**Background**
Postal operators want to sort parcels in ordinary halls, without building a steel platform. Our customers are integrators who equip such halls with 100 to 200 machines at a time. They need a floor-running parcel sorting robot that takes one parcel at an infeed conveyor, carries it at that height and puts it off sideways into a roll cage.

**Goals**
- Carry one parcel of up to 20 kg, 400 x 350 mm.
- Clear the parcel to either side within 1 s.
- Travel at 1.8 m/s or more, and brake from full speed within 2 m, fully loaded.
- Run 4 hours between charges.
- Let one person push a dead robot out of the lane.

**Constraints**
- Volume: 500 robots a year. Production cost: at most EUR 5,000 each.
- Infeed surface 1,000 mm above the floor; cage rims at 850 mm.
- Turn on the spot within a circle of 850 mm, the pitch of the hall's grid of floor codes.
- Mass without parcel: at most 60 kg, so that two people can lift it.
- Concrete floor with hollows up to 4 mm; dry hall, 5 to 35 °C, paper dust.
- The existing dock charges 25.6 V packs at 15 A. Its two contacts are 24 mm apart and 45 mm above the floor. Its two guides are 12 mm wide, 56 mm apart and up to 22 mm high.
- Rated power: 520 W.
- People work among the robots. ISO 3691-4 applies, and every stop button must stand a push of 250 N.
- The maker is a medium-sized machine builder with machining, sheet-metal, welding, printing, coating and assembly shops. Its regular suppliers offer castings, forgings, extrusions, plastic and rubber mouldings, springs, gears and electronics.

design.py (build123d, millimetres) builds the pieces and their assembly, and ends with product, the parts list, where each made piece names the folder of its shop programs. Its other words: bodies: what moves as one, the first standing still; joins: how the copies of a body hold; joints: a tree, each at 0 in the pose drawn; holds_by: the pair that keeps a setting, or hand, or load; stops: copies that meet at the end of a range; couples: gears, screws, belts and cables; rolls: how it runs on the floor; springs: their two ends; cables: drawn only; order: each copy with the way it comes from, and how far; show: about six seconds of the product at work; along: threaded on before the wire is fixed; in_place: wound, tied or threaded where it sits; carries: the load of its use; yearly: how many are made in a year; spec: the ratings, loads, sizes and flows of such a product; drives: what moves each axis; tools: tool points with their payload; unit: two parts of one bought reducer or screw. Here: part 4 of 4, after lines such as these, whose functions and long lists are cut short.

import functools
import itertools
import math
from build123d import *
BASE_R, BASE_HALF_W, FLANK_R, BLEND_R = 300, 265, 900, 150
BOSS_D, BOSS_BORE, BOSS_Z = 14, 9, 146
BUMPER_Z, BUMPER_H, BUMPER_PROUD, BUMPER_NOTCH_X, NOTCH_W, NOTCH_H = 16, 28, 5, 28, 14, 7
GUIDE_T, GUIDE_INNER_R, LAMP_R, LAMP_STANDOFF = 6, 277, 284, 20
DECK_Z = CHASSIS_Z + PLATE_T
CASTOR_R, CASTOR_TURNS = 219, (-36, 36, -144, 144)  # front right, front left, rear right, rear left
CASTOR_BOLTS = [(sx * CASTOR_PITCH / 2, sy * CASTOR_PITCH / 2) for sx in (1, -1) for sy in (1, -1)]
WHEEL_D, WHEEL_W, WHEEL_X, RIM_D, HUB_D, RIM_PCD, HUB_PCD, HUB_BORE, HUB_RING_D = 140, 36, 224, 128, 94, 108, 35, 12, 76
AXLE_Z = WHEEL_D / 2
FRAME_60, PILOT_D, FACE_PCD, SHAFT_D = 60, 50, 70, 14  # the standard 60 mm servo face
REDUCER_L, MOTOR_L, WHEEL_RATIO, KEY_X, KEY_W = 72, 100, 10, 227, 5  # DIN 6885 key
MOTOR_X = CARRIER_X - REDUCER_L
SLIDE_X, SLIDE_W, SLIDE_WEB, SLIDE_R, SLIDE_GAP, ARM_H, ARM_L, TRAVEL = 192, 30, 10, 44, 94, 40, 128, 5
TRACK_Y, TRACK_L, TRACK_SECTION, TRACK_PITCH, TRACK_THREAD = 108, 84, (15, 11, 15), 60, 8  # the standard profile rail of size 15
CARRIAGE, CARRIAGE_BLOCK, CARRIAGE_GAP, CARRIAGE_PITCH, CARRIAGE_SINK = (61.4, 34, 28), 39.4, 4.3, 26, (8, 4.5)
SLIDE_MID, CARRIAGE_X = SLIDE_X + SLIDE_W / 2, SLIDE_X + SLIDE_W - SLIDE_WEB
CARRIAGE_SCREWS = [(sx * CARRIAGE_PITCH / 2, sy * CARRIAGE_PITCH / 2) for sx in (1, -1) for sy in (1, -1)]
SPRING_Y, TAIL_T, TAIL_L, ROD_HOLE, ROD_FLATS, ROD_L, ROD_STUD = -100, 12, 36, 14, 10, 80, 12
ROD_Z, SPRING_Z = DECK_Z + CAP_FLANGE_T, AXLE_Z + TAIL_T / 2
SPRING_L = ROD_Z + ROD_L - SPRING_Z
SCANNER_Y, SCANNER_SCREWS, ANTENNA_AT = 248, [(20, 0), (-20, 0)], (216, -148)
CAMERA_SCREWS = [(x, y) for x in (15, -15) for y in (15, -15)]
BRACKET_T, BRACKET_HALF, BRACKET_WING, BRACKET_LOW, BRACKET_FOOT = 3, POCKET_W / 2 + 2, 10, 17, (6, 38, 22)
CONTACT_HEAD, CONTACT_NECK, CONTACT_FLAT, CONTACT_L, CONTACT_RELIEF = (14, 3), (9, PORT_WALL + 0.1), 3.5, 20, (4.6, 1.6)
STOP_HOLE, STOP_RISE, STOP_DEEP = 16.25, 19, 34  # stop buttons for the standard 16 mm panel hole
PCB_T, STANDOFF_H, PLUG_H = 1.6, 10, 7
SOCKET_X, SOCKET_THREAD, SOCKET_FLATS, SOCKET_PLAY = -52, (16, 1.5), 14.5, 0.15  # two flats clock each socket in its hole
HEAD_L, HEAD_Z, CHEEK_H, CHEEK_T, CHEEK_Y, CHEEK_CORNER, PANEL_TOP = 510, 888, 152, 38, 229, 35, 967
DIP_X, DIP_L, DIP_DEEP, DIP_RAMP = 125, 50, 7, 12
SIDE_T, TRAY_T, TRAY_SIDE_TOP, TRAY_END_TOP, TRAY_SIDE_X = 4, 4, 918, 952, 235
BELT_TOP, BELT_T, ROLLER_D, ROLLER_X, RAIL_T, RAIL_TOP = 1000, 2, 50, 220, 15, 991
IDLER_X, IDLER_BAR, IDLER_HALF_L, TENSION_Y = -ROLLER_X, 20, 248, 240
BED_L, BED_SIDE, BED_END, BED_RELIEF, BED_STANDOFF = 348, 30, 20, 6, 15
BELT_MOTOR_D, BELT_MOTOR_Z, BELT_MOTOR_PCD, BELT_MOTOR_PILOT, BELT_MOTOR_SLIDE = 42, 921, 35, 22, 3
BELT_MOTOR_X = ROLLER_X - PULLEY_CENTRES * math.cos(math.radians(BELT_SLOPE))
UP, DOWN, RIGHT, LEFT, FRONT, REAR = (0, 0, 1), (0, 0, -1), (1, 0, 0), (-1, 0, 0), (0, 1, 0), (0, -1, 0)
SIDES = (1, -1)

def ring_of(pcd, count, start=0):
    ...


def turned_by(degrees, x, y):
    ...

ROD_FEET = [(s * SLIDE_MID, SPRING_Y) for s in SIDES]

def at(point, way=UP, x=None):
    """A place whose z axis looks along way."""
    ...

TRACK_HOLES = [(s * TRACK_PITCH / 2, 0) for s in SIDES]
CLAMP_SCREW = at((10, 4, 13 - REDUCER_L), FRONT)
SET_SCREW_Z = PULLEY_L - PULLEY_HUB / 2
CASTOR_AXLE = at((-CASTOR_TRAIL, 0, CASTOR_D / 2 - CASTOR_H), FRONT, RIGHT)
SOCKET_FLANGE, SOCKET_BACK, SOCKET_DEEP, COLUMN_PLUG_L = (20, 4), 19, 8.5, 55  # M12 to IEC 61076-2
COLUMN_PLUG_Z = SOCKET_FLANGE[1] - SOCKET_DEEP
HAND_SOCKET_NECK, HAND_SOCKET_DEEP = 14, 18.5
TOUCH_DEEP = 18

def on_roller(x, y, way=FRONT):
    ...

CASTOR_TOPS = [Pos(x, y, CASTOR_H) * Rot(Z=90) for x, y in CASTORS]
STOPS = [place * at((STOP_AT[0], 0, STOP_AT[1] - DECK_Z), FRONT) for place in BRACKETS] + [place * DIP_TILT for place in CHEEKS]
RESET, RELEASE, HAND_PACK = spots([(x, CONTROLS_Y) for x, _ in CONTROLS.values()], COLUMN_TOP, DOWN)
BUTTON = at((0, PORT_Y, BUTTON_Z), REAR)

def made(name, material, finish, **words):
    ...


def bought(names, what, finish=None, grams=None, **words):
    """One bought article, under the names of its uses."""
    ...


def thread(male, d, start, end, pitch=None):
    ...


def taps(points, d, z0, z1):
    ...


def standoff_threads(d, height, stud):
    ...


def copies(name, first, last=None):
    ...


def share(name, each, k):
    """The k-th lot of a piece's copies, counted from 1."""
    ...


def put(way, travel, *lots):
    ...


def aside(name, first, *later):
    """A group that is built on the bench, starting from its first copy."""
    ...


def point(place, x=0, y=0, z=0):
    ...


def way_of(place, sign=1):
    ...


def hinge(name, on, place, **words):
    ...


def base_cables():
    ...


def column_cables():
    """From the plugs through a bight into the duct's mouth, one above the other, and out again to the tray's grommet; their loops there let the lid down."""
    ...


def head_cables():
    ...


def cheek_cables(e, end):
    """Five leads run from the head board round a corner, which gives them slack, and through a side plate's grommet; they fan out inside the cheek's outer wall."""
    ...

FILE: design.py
def drive_unit(k, hand):
    """The steps that build one wheel drive on the bench, and hang it on its carriage."""
    out, inward = ((RIGHT, LEFT), (LEFT, RIGHT))[k - 1]
    return [
        aside(f"{hand} reducer", [f"Reducer {part}-{k}" for part in ("housing", "output", "input")], put(FRONT, 10, f"Key-{k}")),
        aside(f"{hand} wheel", f"Wheel rim-{k}", {"put": [f"Tyre-{k}"], "in_place": "poured"}),  # moulded on the rim
        aside(f"{hand} drive", f"Bearing carrier-{k}",
              *[put(inward, 45, f"Wheel bearing outer ring-{n}", f"Wheel bearing inner ring-{n}") for n in (2 * k - 1, 2 * k)],
              put(inward, 15, f"Carrier clip-{k}"), put(out, 45, f"Wheel axle-{k}"), put(inward, 15, f"Axle clip-{k}"),
              put(out, 70, f"Wheel slide-{k}"), put(inward, 55, f"@{hand} reducer"), put(out, 35, share("Carrier screw", 4, k)),
              put(inward, 40, f"Wheel motor-{k}", f"Wheel motor shaft-{k}"), put(inward, 100, share("Motor screw", 4, k)), put(UP, 45, f"Clamp screw-{k}"),
              put(out, 15, f"Wheel hub-{k}"), put(out, 25, share("Hub screw", 6, k)),
              put(out, 45, f"@{hand} wheel"), put(out, 20, share("Rim screw", 6, k))),
        put(UP, 200, f"@{hand} drive"), put(out, 25, share("Carriage screw", 4, k)),
    ]


def wheel_guide(k, hand):
    """An upright with its rail is set on its dowels and screwed on before the next piece comes."""
    out, inward = ((RIGHT, LEFT), (LEFT, RIGHT))[k - 1]
    return [
        aside(f"{hand} guide", f"Upright-{k}", put(out, 20, f"Profile rail-{k}", f"Carriage-{k}"), put(inward, 40, share("Profile rail screw", 2, k))),
        put(UP, 20, f"@{hand} guide"), put(DOWN, 30, share("Upright screw", 2, k)),
    ]


def castor_steps(k):
    """One screw lies above the wheel; the fork is swivelled aside to tighten it."""
    ((_, x), hidden), *others = sorted(zip([turned_by(CASTOR_TURNS[k - 1], *p)[::-1] for p in CASTOR_BOLTS], share("Castor screw", 4, k)))
    return [
        aside(f"castor {k}", f"Castor cup-{k}", put(DOWN, 80, [f"Castor {part}-{k}" for part in ("plate", "fork", "wheel")]),
              {"put": [hidden], "path": [[0, 0, -13], [math.copysign(20, x), 8, 0], [0, 0, -70]]}, put(DOWN, 80, [screw for _, screw in others])),
        put(UP, 50, f"@castor {k}"), put(UP, 80, share("Cup screw", 3, k)),
    ]


def stop_switch(k):
    return [put(way_of(STOPS[k - 1]), 45, f"Stop switch-{k}", f"Stop button-{k}"), put(way_of(STOPS[k - 1], -1), STOP_DEEP - BRACKET_T, f"Stop nut-{k}")]


def plate_fittings(k, out, inward):
    """What both side plates carry."""
    return [
        put(out, 10, share("Corner block", 2, k), f"Tension lug-{k}"), put(inward, 20, share("Block screw", 6, k)),
        put(out, 15, f"Side grommet-{k}", share("Light barrier", 2, k), share("Board standoff", 4, k + 2)),
    ]


def cheek_steps(k, end, out, inward):
    return [
        aside(f"{end} bolt", f"Tension bolt-{k}", put(LEFT, 60, f"Tension nut-{2 * k - 1}")),
        put(out, 20, f"Tension nut-{2 * k}"), put(RIGHT, 65, f"@{end} bolt"),
        put(out, 20, share("Lamp board", 2, k + 2)), put(out, 15, share("Board screw", 4, k + 2)),
        aside(f"{end} cheek", f"Cheek-{k}", put(inward, 15, share("Cheek insert", 3, k)), put(out, 20, share("Cheek lens", 2, k)), *stop_switch(k + 2)),
        put(out, 50, f"@{end} cheek"), put(inward, 20, share("Cheek screw", 3, k)),
    ]


def roller_bearing(k):
    return [f"Roller bearing outer ring-{k}", f"Roller bearing inner ring-{k}"]


ORANGE, BLACK, BRIGHT, ZINC = "#f4500f", "black paint", "aluminium", "zinc steel"
ALLOY, SHEET_ALLOY, SHEET_STEEL = "aluminium 6061-T6", "aluminium 5052-H32", "steel DC01"
REDUCER = "planetary reducer, 60 frame, 10:1, 40 N m, keyed 14 mm shaft"
WHEEL_MOTOR = "servo motor, 60 frame, 24 V 200 W 12 A, 0.64 N m, 3000 rpm, with holding brake and 2500-line encoder"
GEAR_MOTOR = "brushless gear motor, 42 mm, 24 V 100 W, 1.1 N m, 770 rpm, with Hall sensors"
CASTOR = "swivel castor for guided vehicles, plate 60 x 60, polyurethane wheel 65 x 22 on ball bearings, 60 kg, 2.5 m/s"
TRACK = "profile rail and carriage 15, standard, rail tapped M5 from below, 84 long, 11.4 kN"
STOP = "low emergency stop button 16 mm, head 30 across and 19 high, twist release, 2 NC, 3 A, with plug"
SWITCH = "panel push button 22 mm, latching, flush, 5 A, lit 24 V"
RELEASE_SWITCH = "panel push button 22 mm, latching, flush, with 1 NO and 2 NC contacts of 3 A"
STRIPS = {"Front contact strip-1": "Front bumper-1", "Rear contact strip-1": "Rear bumper-1", "Rear contact strip-2": "Left rear bumper-1"}
HANDS, ENDS = {1: "right", 2: "left"}, {1: "front", 2: "rear"}

product = {
    "name": "Parcel sorting robot with column and cross belt",
    "yearly": 500,
    "pieces": {
        **made("Shell", "ABS", f"{ORANGE} plastic"),
        **made("Antenna cover", "ABS", f"{ORANGE} plastic"),
        **made("Scanner bezel", "ABS", f"{ORANGE} plastic"),
        **made("Front bumper", "rubber", "#9a9da1 plastic"),
        **made("Rear bumper", "rubber", "#9a9da1 plastic"),
        **made("Left rear bumper", "rubber", "#9a9da1 plastic"),
        **made("Light guide", "acrylic", "#5a6cff plastic"),
        **made("Chassis plate", ALLOY, BLACK),
        **made("Castor cup", "aluminium A380", BRIGHT),
        **made("Camera pane", "acrylic", "clear"),
        **made("Mudguard", SHEET_STEEL, BLACK),
        **made("Post", ALLOY, BRIGHT),
        **made("Inner plate", SHEET_ALLOY, BRIGHT),
        **made("Top ring", ALLOY, BLACK),
        **made("Pad", ALLOY, BLACK),
        **made("Battery tray", SHEET_STEEL, ZINC),
        **made("Battery strap", SHEET_STEEL, ZINC),
        **made("Battery cushion", "foam", "black plastic"),
        **made("Stop bracket", "structural steel S355", BLACK),
        **made("Port bracket", "ABS V0", f"{ORANGE} plastic"),
        **made("Charge contact", "brass C360", "brass", threads=[thread(True, 6, (0, 0, -CONTACT_L), (0, 0, -CONTACT_NECK[1] - CONTACT_RELIEF[1]))]),
        **made("Wheel slide", ALLOY, BRIGHT),
        **made("Upright", ALLOY, BRIGHT),
        **made("Spring cap", ALLOY, BRIGHT),
        **made("Stop washer", "rubber", "black rubber"),
        **made("Wheel spring", "spring steel", "blackened steel"),
        **made("Bearing carrier", ALLOY, BRIGHT),
        **made("Wheel axle", "steel C45", "blackened steel"),
        **made("Wheel hub", ALLOY, "#77797c paint"),
        **made("Wheel rim", ALLOY, BRIGHT),
        **made("Tyre", "TPU", "#6b2f22 plastic"),
        **made("Foot disc", ALLOY, BLACK),
        **made("Column", "aluminium 6063-T6", BLACK),
        **made("Head tray", SHEET_ALLOY, BLACK),
        **made("Head lid", SHEET_ALLOY, BLACK),
        **made("Front plate", SHEET_ALLOY, BLACK),
        **made("Rear plate", SHEET_ALLOY, BLACK),
        **made("Rail", ALLOY, f"{ORANGE} paint"),
        **made("Slider bed", "stainless steel 304", "stainless steel"),
        **made("Corner block", ALLOY, BRIGHT),
        **made("Tension lug", ALLOY, BRIGHT),
        **made("Roller tube", ALLOY, BRIGHT),
        **made("Drive stub", "steel C45", "blackened steel"),
        **made("Tail stub", "steel C45", "blackened steel"),
        **made("Idler cap", ALLOY, BRIGHT),
        **made("Idler shaft", "steel C45", "blackened steel"),
        **made("Bearing housing", ALLOY, BRIGHT),
        **made("Cheek", "ABS", f"{ORANGE} plastic"),
        **made("Cheek lens", "acrylic", "#dfe3ff plastic"),
        **made("End panel", SHEET_STEEL, f"{ORANGE} paint"),
        **made("Nip guard", SHEET_ALLOY, f"{ORANGE} paint"),
        **made("Control board", "FR4", "green"),
        **made("Head board", "FR4", "green"),
        **made("Lamp board", "FR4", "green"),
        **bought("Wheel motor", WHEEL_MOTOR, BLACK, 1330),
        **bought("Wheel motor shaft", WHEEL_MOTOR, "steel", 70),
        **bought("Reducer housing", REDUCER, BRIGHT, 560, threads=taps(ring_of(FACE_PCD, 4, 45), 5, 0, -14) + taps(ring_of(FACE_PCD, 4, 45), 5, -REDUCER_L, 14 - REDUCER_L)),
        **bought("Reducer output", REDUCER, "steel", 320),
        **bought("Reducer input", REDUCER, "steel", 120, threads=[thread(False, 4, point(CLAMP_SCREW, z=-4.75), point(CLAMP_SCREW, z=-15))]),
        **bought("Belt motor", GEAR_MOTOR, BLACK, 930, threads=taps(ring_of(BELT_MOTOR_PCD, 4, 45), 4, 0, -10)),
        **bought("Belt motor shaft", GEAR_MOTOR, "steel", 20),
        **bought("Motor pulley", "timing pulley 3GT, 20 teeth, 9 mm belt, bore 8", BRIGHT, 12, threads=[thread(False, 4, (4, 0, SET_SCREW_Z), (9, 0, SET_SCREW_Z))]),
        **bought("Roller pulley", "timing pulley 3GT, 40 teeth, no flanges, 9 mm belt, bore 10", BRIGHT, 42, threads=[thread(False, 4, (5, 0, SET_SCREW_Z), (14, 0, SET_SCREW_Z))]),
        **bought("Timing belt", "timing belt 3GT, 3 mm pitch, 9 wide, endless, 375 long", "black rubber", 9, material="rubber", flexible=True),
        **bought("Conveyor belt", "PVC conveyor belt, 2 ply, 2 thick, 435 wide, with two K6 guides, endless, 1035 long", "black rubber", 1100, material="rubber", flexible=True),
        **bought("Castor plate", CASTOR, ZINC, 86),
        **bought("Castor fork", CASTOR, ZINC, 115),
        **bought("Castor wheel", CASTOR, "#6b2f22 plastic", 80),
        **bought("Wheel bearing outer ring, Wheel bearing inner ring", "BEARING 6005"),
        **bought("Roller bearing outer ring, Roller bearing inner ring", "BEARING 6001"),
        **bought("Profile rail", TRACK, "ground steel", 122, material="bearing steel", threads=taps(TRACK_HOLES, 5, 0, TRACK_THREAD)),
        **bought("Carriage", TRACK, "ground steel", 180, material="bearing steel", threads=taps(CARRIAGE_SCREWS, 4, CARRIAGE[2], CARRIAGE[2] - 5)),
        **bought("Key", "parallel key DIN6885 A 5 x 5 x 20, steel C45", "steel", 4),
        **bought("Roller clip", "shaft circlip DIN 471 12 x 1, groove 11.5 x 1.1", "blackened steel", 0.5, material="spring steel"),
        **bought("Axle clip", "shaft circlip DIN 471 25 x 1.2, groove 23.9 x 1.3", "blackened steel", 2, material="spring steel"),
        **bought("Carrier clip", "bore circlip DIN 472 47 x 1.75, groove 49.5 x 1.85", "blackened steel", 6, material="spring steel"),
        **bought("Battery", "LiFePO4 battery pack 25.6 V 24 Ah, 60 A, with protection board, thermistor, charge gauge on CAN, one-way charging socket and 5 A fused outlet", "#2b5fb0 plastic", 5800),
        **bought("Servo drive", "servo drive 24 V, 15 A, 35 A peak, CANopen, with quick-stop input, two-channel safe torque off and buffered encoder output", BLACK, 300),
        **bought("Belt driver", "brushless motor driver 24 V, 8 A, 15 A peak, CANopen, with two-channel safe torque off", BLACK, 90),
        **bought("Computer", "navigation computer 24 V 10 W, with Wi-Fi, CAN and inertial unit", BRIGHT, 260),
        **bought("Safety controller", "safety controller 24 V 3 W, PL e, two-channel inputs with test pulses, 8k2 strip inputs, two encoder inputs, instant and delayed outputs of 2 A", "#e8c410 plastic", 220),
        **bought("Brake chopper", "shunt regulator 30.5 V with 3.3 ohm braking resistor, 280 W peak, 30 W mean", BRIGHT, 200),
        **bought("Front contact strip", "safety contact strip 14 x 4, with 8k2 end resistor and lead, 760 long", "black rubber", 55, material="rubber", flexible=True),
        **bought("Rear contact strip", "safety contact strip 14 x 4, with 8k2 end resistor and lead, 290 long", "black rubber", 22, material="rubber", flexible=True),
        **bought("Reset button", "piezo button 12 mm, flush, 24 V 0.2 A", "black plastic", 8, threads=[thread(True, 12, (0, 0, 0), (0, 0, 6 - TOUCH_DEEP), 1)]),
        **bought("Brake release switch", RELEASE_SWITCH, "chrome", 30, threads=[thread(True, 22, (0, 0, 0), (0, 0, -16), 1)]),
        **bought("Brake release button", RELEASE_SWITCH, "#e8c410 plastic", 3),
        **bought("Hand pack socket", "DC barrel socket for a plug 5.5 x 2.5, neck M12, 24 V 5 A", "black plastic", 2.6, threads=[thread(True, 12, (0, 0, 0), (0, 0, -HAND_SOCKET_NECK), 1)]),
        **bought("Button nut", "panel nut M12 x 1, 14 across flats", "chrome", 1.5, threads=[thread(False, 12, (0, 0, 0), (0, 0, 3), 1)]),
        # Three kinds, which can't be swapped, stand under one name: L for power (16 A), A with 12 pins for signals, A with 8 for the stops
        **bought("Column socket", "circular connector M12, front mount, M16 x 1.5 with two flats, with leads", "nickel", 21,
                 threads=[thread(True, SOCKET_THREAD[0], (0, 0, 0), (0, 0, 4 - SOCKET_BACK), SOCKET_THREAD[1]), thread(False, 12, (0, 0, SOCKET_FLANGE[1]), (0, 0, COLUMN_PLUG_Z - 0.5), 1)]),
        **bought("Socket nut", "panel nut M16 x 1.5, 19 across flats", "nickel", 2.8, threads=[thread(False, SOCKET_THREAD[0], (0, 0, 0), (0, 0, 3), SOCKET_THREAD[1])]),
        **bought("Column plug", "circular connector M12, straight cable plug", "black plastic", 23, threads=[thread(True, 12, (0, 0, 0), (0, 0, SOCKET_DEEP), 1)]),
        **bought("Cable lug", "bare crimp lug for an M6 stud and 2.5 mm2, 0.8 thick", "tin", 1.2, material="copper"),
        **bought("Main fuse", "fuse holder with MIDI fuse 32 V 60 A", "black plastic", 40),
        **bought("Contactor", "DC contactor 100 A, coil 24 V 0.25 A, with mirror contact and varistor", "black plastic", 190),
        **bought("Distribution block", "two-pole distribution block 80 A, five outlets with blade fuses of 20, 20, 10, 10 and 3 A", "grey plastic", 130),
        **bought("Laser scanner", "2D laser scanner 24 V 3 W, 5 m, with two switched field outputs and four field sets chosen by inputs", "black plastic", 130, threads=taps(SCANNER_SCREWS, 3, 0, 7)),
        **bought("Floor camera", "code-reading camera with polarised ring light, 24 V 3 W", BLACK, 140, threads=taps(CAMERA_SCREWS, 3, 0, -7)),
        **bought("Antenna", "Wi-Fi rod antenna 2.4 and 5 GHz, M6 stud", "black plastic", 25, threads=[thread(True, 6, (0, 0, 0), (0, 0, -7))]),
        # Two senders in front and two receivers behind stand under one name
        **bought("Light barrier", "through-beam light barrier M8, 24 V 15 mA", "chrome", 12, threads=[thread(True, 8, (0, 0, 0), (0, 0, SIDE_T), 1)]),
        **bought("Stop switch", STOP, "black plastic", 12, threads=[thread(True, 16, (0, 0, 0), (0, 0, -10), 1)]),
        **bought("Stop button", STOP, "#d0161c plastic", 6),
        **bought("Stop nut", "panel nut M16 x 1, 19 across flats", "black plastic", 1, threads=[thread(False, 16, (0, 0, 0), (0, 0, 3), 1)]),
        **bought("Power switch", SWITCH, "chrome", 30, threads=[thread(True, 22, (0, 0, 0), (0, 0, -16), 1)]),
        **bought("Power button", SWITCH, "#3a3fa8 plastic", 3),
        **bought("Switch nut", "panel nut M22 x 1, 25 across flats", "chrome", 4, threads=[thread(False, 22, (0, 0, 0), (0, 0, 3), 1)]),
        **bought("Tray grommet", "split strain-relief grommet for a 40 mm hole, 4 mm panel, for cables of 6, 6 and 5", "black rubber", 11, material="rubber", flexible=True),
        **bought("Side grommet", "rubber grommet for a 22 mm hole, bore 16, 4 mm panel", "black rubber", 2, material="rubber", flexible=True),
        **bought("Board standoff", "male-female hexagon standoff M3 x 10 + 6, 5.5 across flats, brass", "brass", 2, threads=standoff_threads(3, STANDOFF_H, 6)),
        **bought("Lamp standoff", "male-female hexagon standoff M3 x 20 + 6, 5.5 across flats, brass", "brass", 4, threads=standoff_threads(3, LAMP_STANDOFF, 6)),
        **bought("Bed standoff", "male-female hexagon standoff M4 x 15 + 8, 7 across flats, steel", ZINC, 5, threads=standoff_threads(4, BED_STANDOFF, 8)),
        **bought("Shell standoff", "male-female hexagon standoff M4 x 120 + 8, 7 across flats, steel", ZINC, 40, threads=standoff_threads(4, BOSS_Z - DECK_Z, 8)),
        **bought("Spring rod", "male-female hexagon standoff M6 x 80 + 12, 10 across flats, steel", ZINC, 54, threads=standoff_threads(6, ROD_L, ROD_STUD)),
        **bought("Plate nut", "CLINCH M5"),
        **bought("Bed nut", "CLINCH M4"),  # the hardened kind, for stainless sheet
        **bought("Lid nut", "CLINCH M4"),
        **bought("Panel nut", "CLINCH M3"),
        **bought("Cheek insert", "INSERT M4x8"),
        **bought("Pad dowel, Upright dowel, Column dowel", "ISO2338 4x12"),
        **bought("Contact nut, Tension nut", "ISO4032 M6"),
        **bought("Contact washer", "ISO7089 M6"),
        **bought("Lock washer", "spring lock washer M6, DIN 127 B, 6.1 x 11.8 x 1.6", ZINC, 0.9),
        **bought("Port washer", "ISO7089 M4"),
        **bought("Bumper washer", "large or penny washer ISO7093 M4, 12 x 1, zinc steel", ZINC, 0.8),

        **bought("Bumper sleeve", "plain steel sleeve, bore 4.3, outside 7, 7 long", ZINC, 1.3),
        **bought("Tension bolt", "ISO4017 M6x60"),
        **bought("Set screw", "ISO4026 M4x6"),
        **bought("Camera screw, Housing screw", "ISO4762 M3x8"),
        **bought("Driver screw", "ISO4762 M3x6"),
        **bought("Unit screw, Bracket screw, Carriage screw", "ISO4762 M4x10"),
        **bought("Clamp screw, Port screw", "ISO4762 M4x12"),
        **bought("Motor screw", "ISO4762 M5x16"),
        **bought("Carrier screw", "ISO4762 M5x25"),
        **bought("Profile rail screw", "ISO4762 M5x30"),
        **bought("Castor screw, Cup screw", "ISO4762 M6x12"),
        **bought("Cap screw", "ISO4762 M6x14"),
        **bought("Pad screw", "ISO4762 M8x30"),
        **bought("Board screw", "ISO7380 M3x6"),
        **bought("Panel screw", "ISO7380 M3x12", ZINC),
        **bought("Guide screw", "ISO7380 M3x12"),
        **bought("Cover screw, Guard screw", "ISO7380 M4x8"),
        **bought("Shell screw, Belt motor screw, Front bed screw, Lid screw", "ISO7380 M4x10"),
        **bought("Cheek screw, Corner screw", "ISO7380 M4x12", ZINC),
        **bought("Bumper screw, Rail screw", "ISO7380 M4x16"),
        **bought("Rear bed screw", "ISO7380 M4x25"),
        **bought("Strap screw, Battery tray screw", "ISO7380 M5x10"),
        **bought("Plate screw", "ISO7380 M5x12"),
        **bought("Hub screw", "ISO7380 M5x16"),
        **bought("Column screw", "ISO7380 M8x25"),  # low heads: the belt motor's tail hangs over one of them, and sinks with the load
        **bought("Scanner screw", "ISO10642 M3x12"),
        **bought("Block screw", "ISO10642 M4x12"),
        **bought("Rim screw", "ISO10642 M5x12", "blackened steel"),
        **bought("Disc screw", "ISO10642 M6x16", ZINC),
        **bought("Upright screw", "ISO10642 M6x20"),
        **bought("Post screw", "ISO10642 M8x25"),
    },
    "bodies": {
        "frame": ["Chassis plate-1"],
        **{f"{hand} slide": [f"{name}-{k}" for name in ("Wheel slide", "Carriage", "Bearing carrier", "Carrier clip", "Reducer housing", "Wheel motor")] + share("Carriage screw", 4, k)
           + share("Wheel bearing outer ring", 2, k) + share("Carrier screw", 4, k) + share("Motor screw", 4, k) for k, hand in HANDS.items()},
        **{f"{hand} wheel": [f"{name}-{k}" for name in ("Wheel axle", "Axle clip", "Key", "Reducer output", "Wheel hub", "Wheel rim", "Tyre")]
           + share("Wheel bearing inner ring", 2, k) + share("Hub screw", 6, k) + share("Rim screw", 6, k) for k, hand in HANDS.items()},
        **{f"{hand} rotor": [f"Wheel motor shaft-{k}", f"Reducer input-{k}", f"Clamp screw-{k}"] for k, hand in HANDS.items()},
        **{f"castor {k} swivel": [f"Castor fork-{k}"] for k in range(1, 5)},
        **{f"castor {k} wheel": [f"Castor wheel-{k}"] for k in range(1, 5)},
        "drive roller": ["Roller tube-1", "Drive stub-1", "Tail stub-1", "Roller clip-1", "Roller clip-4", "Roller pulley-1", "Set screw-2", *copies("Roller bearing inner ring", 1, 2)],
        "idler": ["Roller tube-2", *copies("Idler cap", 1, 2), *copies("Roller bearing outer ring", 3, 4)],
        "belt motor": ["Belt motor shaft-1", "Motor pulley-1", "Set screw-1"],
        **{f"stop {k}": [f"Stop button-{k}"] for k in range(1, 5)},
        "power button": ["Power button-1"],
        "release button": ["Brake release button-1"],
    },
    "joins": [
        ["Scanner bezel-1", "Shell-1", "glue"],
        ["Battery cushion-1", "Battery strap-1", "glue"],
        ["Camera pane-1", "Chassis plate-1", "glue"],
        *[[strip, band, "glue"] for strip, band in STRIPS.items()],
        *[[f"Stop washer-{k}", f"Spring cap-{k}", "glue"] for k in range(1, 5)],
        *[[lens, f"Cheek-{k}", "glue"] for k in ENDS for lens in share("Cheek lens", 2, k)],
        *[[insert, f"Cheek-{k}", "press"] for k in ENDS for insert in share("Cheek insert", 3, k)],  # melted in hot, and held by their knurls
        *[[f"Tyre-{k}", f"Wheel rim-{k}", "overmould"] for k in HANDS],
        *[[f"Reducer input-{k}", f"Wheel motor shaft-{k}", "clamp"] for k in HANDS],
        *[[ring, f"Wheel axle-{k}", "press"] for k in HANDS for ring in share("Wheel bearing inner ring", 2, k)],
        # Circlips are sprung into their grooves with pliers
        *[[f"{clip} clip-{k}", f"{seat}-{k}", "snap"] for clip, seat in (("Carrier", "Bearing carrier"), ("Axle", "Wheel axle")) for k in HANDS],
        *[[f"Roller clip-{k}", seat, "snap"] for k, seat in enumerate(("Drive stub-1", "Idler shaft-1", "Idler shaft-1", "Tail stub-1"), 1)],
        *[[grommet, plate, "snap"] for grommet, plate in (("Tray grommet-1", "Head tray-1"), ("Side grommet-1", "Front plate-1"), ("Side grommet-2", "Rear plate-1"))],
        *[[dowel, seat, "press"] for name, seat in (("Pad", "Top ring-1"), ("Upright", "Chassis plate-1"), ("Column", "Column-1")) for dowel in copies(f"{name} dowel", 1, 4)],
        *[[nut, "Head tray-1", "press"] for nut in copies("Plate nut", 1, 8) + copies("Panel nut", 1, 6) + copies("Lid nut", 1, 4)],
        *[[nut, "Slider bed-1", "press"] for nut in copies("Bed nut", 1, 6)],
        ["Drive stub-1", "Roller tube-1", "press"],
        ["Tail stub-1", "Roller tube-1", "press"],
        ["Roller bearing inner ring-1", "Drive stub-1", "press"],
        ["Roller bearing inner ring-2", "Tail stub-1", "press"],
        *[[f"Idler cap-{k}", "Roller tube-2", "press"] for k in (1, 2)],
        *[[f"Roller bearing outer ring-{k + 2}", f"Idler cap-{k}", "press"] for k in (1, 2)],
    ],
    # The idler's take-up (6 out, 17 in) and the belt motor's slide (3) are set once and clamped; they stand as fixed
    "joints": [
        *[{**hinge(f"{hand} slide", "frame", Pos(SIDES[k - 1] * CARRIAGE_X, TRACK_Y, AXLE_Z)), "type": "slide", "range": [-TRAVEL, TRAVEL]} for k, hand in HANDS.items()],
        *[hinge(f"{hand} wheel", f"{hand} slide", at((SIDES[k - 1] * WHEEL_X, 0, AXLE_Z), LEFT)) for k, hand in HANDS.items()],
        *[hinge(f"{hand} rotor", f"{hand} slide", at((SIDES[k - 1] * MOTOR_X, 0, AXLE_Z), LEFT)) for k, hand in HANDS.items()],
        *[hinge(f"castor {k} swivel", "frame", place) for k, place in enumerate(CASTOR_TOPS, 1)],
        *[hinge(f"castor {k} wheel", f"castor {k} swivel", place * CASTOR_AXLE) for k, place in enumerate(CASTOR_TOPS, 1)],
        hinge("drive roller", "frame", on_roller(ROLLER_X, 0)),
        hinge("idler", "frame", on_roller(IDLER_X, 0)),
        hinge("belt motor", "frame", at((BELT_MOTOR_X, -CHEEK_Y, BELT_MOTOR_Z), FRONT)),
        *[{**hinge(f"stop {k}", "frame", place), "type": "slide", "range": [-4, 0], "holds_by": [f"Stop button-{k}", f"Stop switch-{k}"]} for k, place in enumerate(STOPS, 1)],
        {**hinge("power button", "frame", BUTTON), "type": "slide", "range": [-3, 0], "holds_by": ["Power button-1", "Power switch-1"]},
        {**hinge("release button", "frame", RELEASE), "type": "slide", "range": [-3, 0], "holds_by": ["Brake release button-1", "Brake release switch-1"]},
    ],
    "stops": [{"joint": f"{hand} slide", "at": s * TRAVEL, "between": [f"Wheel slide-{k}", f"Stop washer-{k + 1 + s}"]} for k, hand in HANDS.items() for s in SIDES],
    "springs": [{"copy": f"Wheel spring-{k}", "from": ["frame", [x, y, SPRING_Z + SPRING_L]], "to": [f"{HANDS[k]} slide", [x, y, SPRING_Z]]} for k, (x, y) in enumerate(ROD_FEET, 1)],
    "couples": [
        *[{"follows": f"{hand} rotor", "drive": f"{hand} wheel", "ratio": WHEEL_RATIO, "between": [f"Reducer input-{k}", f"Reducer output-{k}"], "unit": True} for k, hand in HANDS.items()],
        {"follows": "belt motor", "drive": "drive roller", "between": ["Motor pulley-1", "Roller pulley-1"], "belt": "Timing belt-1"},
        {"follows": "idler", "drive": "drive roller", "between": ["Roller tube-2", "Roller tube-1"], "belt": "Conveyor belt-1"},
    ],
    # Settings: the wheels are held to 1.9 m/s, and ramp and stop at 1.2 m/s2; the belt ramps at 1.5 m/s2
    "drives": [
        *[{"joint": f"{hand} wheel", "by": [f"Wheel motor-{k}", f"Wheel motor shaft-{k}"], "rated": 5.7, "peak": 15, "speed": 1555, "brake": True} for k, hand in HANDS.items()],
        {"joint": "drive roller", "by": ["Belt motor-1", "Belt motor shaft-1"], "rated": 2, "peak": 4, "speed": 2310},
    ],
    "rolls": {"along": list(FRONT), "wheels": [[f"{hand} wheel", f"Tyre-{k}"] for k, hand in HANDS.items()] + [[f"castor {k} wheel", f"Castor wheel-{k}"] for k in range(1, 5)]},
    "tools": [{"on": "Slider bed-1", "at": [0, 0, BELT_TOP], "payload_kg": 20}],
    "carries": [{"on": ["Slider bed-1"], "newtons": 200}],
    # Rails, all from the 25.6 V pack (60 A):
    #   Drive rail: 60 A fuse, contactor, block. 20 A to each servo drive, 10 A up the column to the belt driver, 10 A to the chopper, which takes the
    #   braking energy when the contactor is open, and 3 A to the control board, which fills the rail through 4.7 ohms and measures it. With 8 W of standby
    #   on it, the rail comes within 2.1 V of the pack in 0.1 s; at 3 V the board sets RUN, a 24 V high-side output, and the safety controller closes the contactor.
    #   Logic rail: the pack's 5 A outlet, a 3 A fuse and the power button. It feeds computer (with scanner and camera), safety controller, lamps and barriers.
    #   5 V and 3.3 V are made on the control board. Charging, 15 A, comes from the two contacts, which the pack's one-way socket keeps dead.
    # Each wheel motor has a power and an encoder cable to its drive, which repeats the encoder to the safety controller. Its brake (0.3 A) hangs on the control board,
    # where diodes join the safety controller's output and the release line. The belt motor's lead holds its Hall wires.
    # CAN links control board, computer, both drives, belt driver and the pack's gauge, which sends the robot to charge at 20 %. Each light barrier has its own input.
    # Emergency stop: the four stop buttons and the release switch, on two channels, and the three contact strips. Two instant outputs of the safety controller cut
    # the belt driver's safe torque off within 20 ms, through the column's stops cable and the head board, and the wheel drives begin their quick stop; 1.8 s later
    # their safe torque off, the contactor and the brakes follow. This is latched until the reset button is pressed, with the contactor's mirror contact closed.
    # Obstacle stop: the safety controller picks the scanner's field by the wheels' speed: 2.1 m at 1.9 m/s, 1.0 at 1.2, 0.3 at 0.5, and none under 0.3 m/s, to dock.
    # An object in it stops and brakes the wheels in the same way, but the contactor stays closed and nothing latches: 2 s after the field clears, the robot drives on.
    # Brake release: the latching switch under the head opens both stop channels and feeds both brakes itself, past the safety controller, so that both hands are free
    # to push. It takes its 0.6 A from the logic rail or, if the pack is flat or has tripped, from a 24 V hand pack that is laid on the belt and plugged in beside it.
    # Cable ties aren't drawn
    "cables": [
        *base_cables(),
        *column_cables(),
        *cheek_cables(1, "front"),
        *cheek_cables(-1, "rear"),
        *head_cables(),
    ],
    # For service the shell slides up the column (six screws). The battery then slides out backward, once the port bracket and the strap are off
    # (two screws each). With the disc's screws out, the column lifts 250 on the bights of its cables, and their plugs stand free on the inner plate.
    # The head's electrics come down with their lid, and the belts off behind a cheek.
    # Screws in metal go in with medium threadlocker, those that touch plastic with a nylon patch; neither is listed as a join
    "order": [
        {"put": ["Chassis plate-1"]},
        put(UP, 15, copies("Upright dowel", 1, 4)), *wheel_guide(1, "right"), *wheel_guide(2, "left"),
        *[step for k in range(1, 5) for step in (put(UP, 20, f"Post-{k}"), put(DOWN, 35, f"Post screw-{k}"))],
        put(UP, 30, "Laser scanner-1"), put(DOWN, 20, copies("Scanner screw", 1, 2)),
        # From here on the plate lies on the bench, and all comes from above or from the side.
        *[aside(f"bumper {k}", band, put(DOWN, 30, strip)) for k, (strip, band) in enumerate(STRIPS.items())], *[put(UP, 100, f"@bumper {k}") for k in range(len(STRIPS))],
        *[put(UP, 25, copies(f"Bumper {name}", 1, 12)) for name in ("sleeve", "washer", "screw")],
        *[step for k in range(1, 5) for step in castor_steps(k)],
        put(UP, 30, copies("Spring cap", 1, 2), "Camera pane-1"), put(UP, 50, copies("Spring rod", 1, 2)), put(UP, 70, copies("Stop washer", 1, 2)),
        put(UP, 30, copies("Lamp standoff", 1, 8), share("Board standoff", 4, 1)),
        put(UP, 20, copies("Light guide", 1, 4), "Control board-1"), put(UP, 20, copies("Lamp board", 1, 4)), put(UP, 20, copies("Guide screw", 1, 8), share("Board screw", 4, 1)),
        put(UP, 150, copies("Servo drive", 1, 2), "Contactor-1", "Distribution block-1", "Antenna-1", "Battery tray-1"),
        put(UP, 80, copies("Unit screw", 1, 8), copies("Battery tray screw", 1, 4)),
        *drive_unit(1, "right"), *drive_unit(2, "left"),
        put(UP, 40, copies("Wheel spring", 1, 2)), put(UP, 40, copies("Stop washer", 3, 4)), put(UP, 35, copies("Spring cap", 3, 4)), put(UP, 25, copies("Cap screw", 1, 2)),
        put(UP, 140, copies("Mudguard", 1, 2)), put(UP, 130, copies("Guard screw", 1, 4)),
        put(UP, 80, copies("Stop bracket", 1, 2)), put(UP, 80, copies("Bracket screw", 1, 4)),
        *stop_switch(1), *stop_switch(2),
        put(UP, 50, "Safety controller-1", "Computer-1", "Brake chopper-1", "Main fuse-1"), put(UP, 50, copies("Unit screw", 9, 16)),
        put(UP, 20, copies("Shell standoff", 1, 4)),
        aside("inner plate", "Inner plate-1", put(DOWN, 15, "Floor camera-1"), put(UP, 15, copies("Camera screw", 1, 4)),
              put(UP, 30, copies("Column socket", 1, 3)), put(DOWN, 25, copies("Socket nut", 1, 3))),
        put(UP, 70, "@inner plate"),
        aside("ring", "Top ring-1", put(UP, 15, copies("Pad dowel", 1, 4))), put(UP, 20, "@ring"), put(UP, 20, copies("Pad", 1, 4)), put(UP, 40, copies("Pad screw", 1, 4)),
        put(UP, 40, "Antenna cover-1"), put(UP, 20, copies("Cover screw", 1, 2)),
        put(UP, 20, copies("Column plug", 1, 3)),  # screwed tight in the open; their cables are drawn up through the column as it comes down
        aside("post of the head", "Column-1", put(DOWN, 15, copies("Column dowel", 1, 2)), put(UP, 15, copies("Column dowel", 3, 4))),
        aside("column", "Foot disc-1", put(UP, 15, "@post of the head"), put(DOWN, 35, copies("Column screw", 1, 4))),
        put(UP, 60, "@column"), put(UP, 25, copies("Disc screw", 1, 16)),
        put(REAR, 280, "Battery-1"),
        aside("strap", "Battery strap-1", put(FRONT, 30, "Battery cushion-1")), put(REAR, 110, "@strap"), put(UP, 20, copies("Strap screw", 1, 2)),
        aside("port", "Port bracket-1", put(REAR, 25, copies("Charge contact", 1, 2)),
              *[put(FRONT, 35, copies(name, k, k + 1)) for name, k in (("Contact washer", 1), ("Contact nut", 1), ("Cable lug", 1), ("Lock washer", 1), ("Contact nut", 3))],
              put(REAR, 45, "Power switch-1", "Power button-1"), put(FRONT, 35, "Switch nut-1")),
        put(UP, 90, "@port"), put(UP, 20, copies("Port washer", 1, 2)), put(UP, 80, copies("Port screw", 1, 2)),
        aside("shell", "Shell-1", put(REAR, 30, "Scanner bezel-1")), put(UP, 900, "@shell"), put(UP, 55, copies("Shell screw", 1, 6)),
        aside("tray", "Head tray-1", put(REAR, 10, share("Plate nut", 4, 1)), put(FRONT, 10, share("Plate nut", 4, 2)),
              put(LEFT, 10, share("Panel nut", 3, 1)), put(RIGHT, 10, share("Panel nut", 3, 2)), put(UP, 15, "Tray grommet-1", copies("Lid nut", 1, 4)),
              put(DOWN, 45, "Reset button-1", "Brake release switch-1", "Brake release button-1", "Hand pack socket-1"), put(UP, 40, copies("Button nut", 1, 2), "Switch nut-2")),
        put(UP, 20, "@tray"), put(UP, 70, copies("Column screw", 5, 8)),
        aside("rail", "Rail-1", put(REAR, 15, roller_bearing(1))),
        aside("rear side", "Rear plate-1", *plate_fittings(2, REAR, FRONT), put(FRONT, 20, "@rail"), put(REAR, 25, copies("Rail screw", 1, 2)),
              put(FRONT, 40, "Belt motor-1", "Belt motor shaft-1"), put(REAR, 35, copies("Belt motor screw", 1, 4))),
        put(REAR, 160, "@rear side"), put(REAR, 35, share("Plate screw", 4, 2)),
        aside("bed", "Slider bed-1", put(REAR, 10, share("Bed nut", 3, 1)), put(FRONT, 10, share("Bed nut", 3, 2)),
              put(FRONT, 15, share("Bed standoff", 3, 1)), put(REAR, 15, share("Bed standoff", 3, 2))),
        put(UP, 80, "@bed"), put(REAR, 35, copies("Rear bed screw", 1, 3)),
        aside("drive roller", "Roller tube-1", put(REAR, 20, "Drive stub-1"), put(FRONT, 20, "Tail stub-1"), put(FRONT, 15, roller_bearing(2)), put(FRONT, 10, "Roller clip-4")),
        put(FRONT, 60, "@drive roller"), put(REAR, 35, "Roller clip-1"),
        put(REAR, 30, "Motor pulley-1", "Roller pulley-1"), put(UP, 15, copies("Set screw", 1, 2)),
        {"put": ["Timing belt-1"], "in_place": "wound"},  # laid between the motor pulley's flanges, and slid on to the plain pulley with the motor slid in
        aside("idler", "Roller tube-2", put(REAR, 20, "Idler cap-1"), put(FRONT, 20, "Idler cap-2"), put(REAR, 15, roller_bearing(3)),
              put(FRONT, 500, "Idler shaft-1"), put(FRONT, 45, roller_bearing(4)), put(REAR, 45, "Roller clip-2"), put(FRONT, 30, "Roller clip-3")),
        put(FRONT, 50, "@idler"),
        {"put": ["Conveyor belt-1"], "in_place": "wound"},  # slid on from the front with the idler slid in, until its guides drop into their grooves
        aside("front side", "Front plate-1", *plate_fittings(1, FRONT, REAR), put(FRONT, 15, "Bearing housing-1"), put(FRONT, 20, copies("Housing screw", 1, 4))),
        put(FRONT, 40, "@front side"), put(FRONT, 35, share("Plate screw", 4, 1), copies("Front bed screw", 1, 3)),
        *cheek_steps(1, "front", FRONT, REAR), *cheek_steps(2, "rear", REAR, FRONT),
        put(RIGHT, 30, "Nip guard-1"), put(RIGHT, 30, "End panel-1", share("Corner screw", 4, 1)), put(RIGHT, 15, share("Panel screw", 3, 1)),
        put(LEFT, 30, "Nip guard-2"), put(LEFT, 30, "End panel-2", share("Corner screw", 4, 2)), put(LEFT, 15, share("Panel screw", 3, 2)),
        aside("lid", "Head lid-1", put(UP, 20, share("Board standoff", 4, 2), "Belt driver-1"), put(UP, 30, "Head board-1", copies("Driver screw", 1, 2)), put(UP, 20, share("Board screw", 4, 2))),
        put(DOWN, 40, "@lid"), put(DOWN, 20, copies("Lid screw", 1, 4)),
    ],
    "show": [
        {"move": {"drive roller": 540}, "seconds": 1},
        {"move": {"roll": 600}, "seconds": 1.6},
        {"light": True, "seconds": 0.4},
        {"move": {"drive roller": 1260}, "seconds": 1.2},
        {"move": {"roll": 1200}, "seconds": 1.6},
        {"move": {"drive roller": 540}, "seconds": 1.2},
    ],
    "spec": {
        "size": [2 * BASE_HALF_W, 2 * BASE_R + BUMPER_PROUD, HEAD_Z + CHEEK_H - DIP_DEEP + STOP_RISE],
        "grams": 52000,
        "volts": 25.6,
        "watts": 520,
        "loads": [{"on": "Stop switch-1", "newtons": 250, "way": list(way_of(STOPS[0], -1)), "at": list(point(STOPS[0]))}],  # a blow on a stop button
    },
}
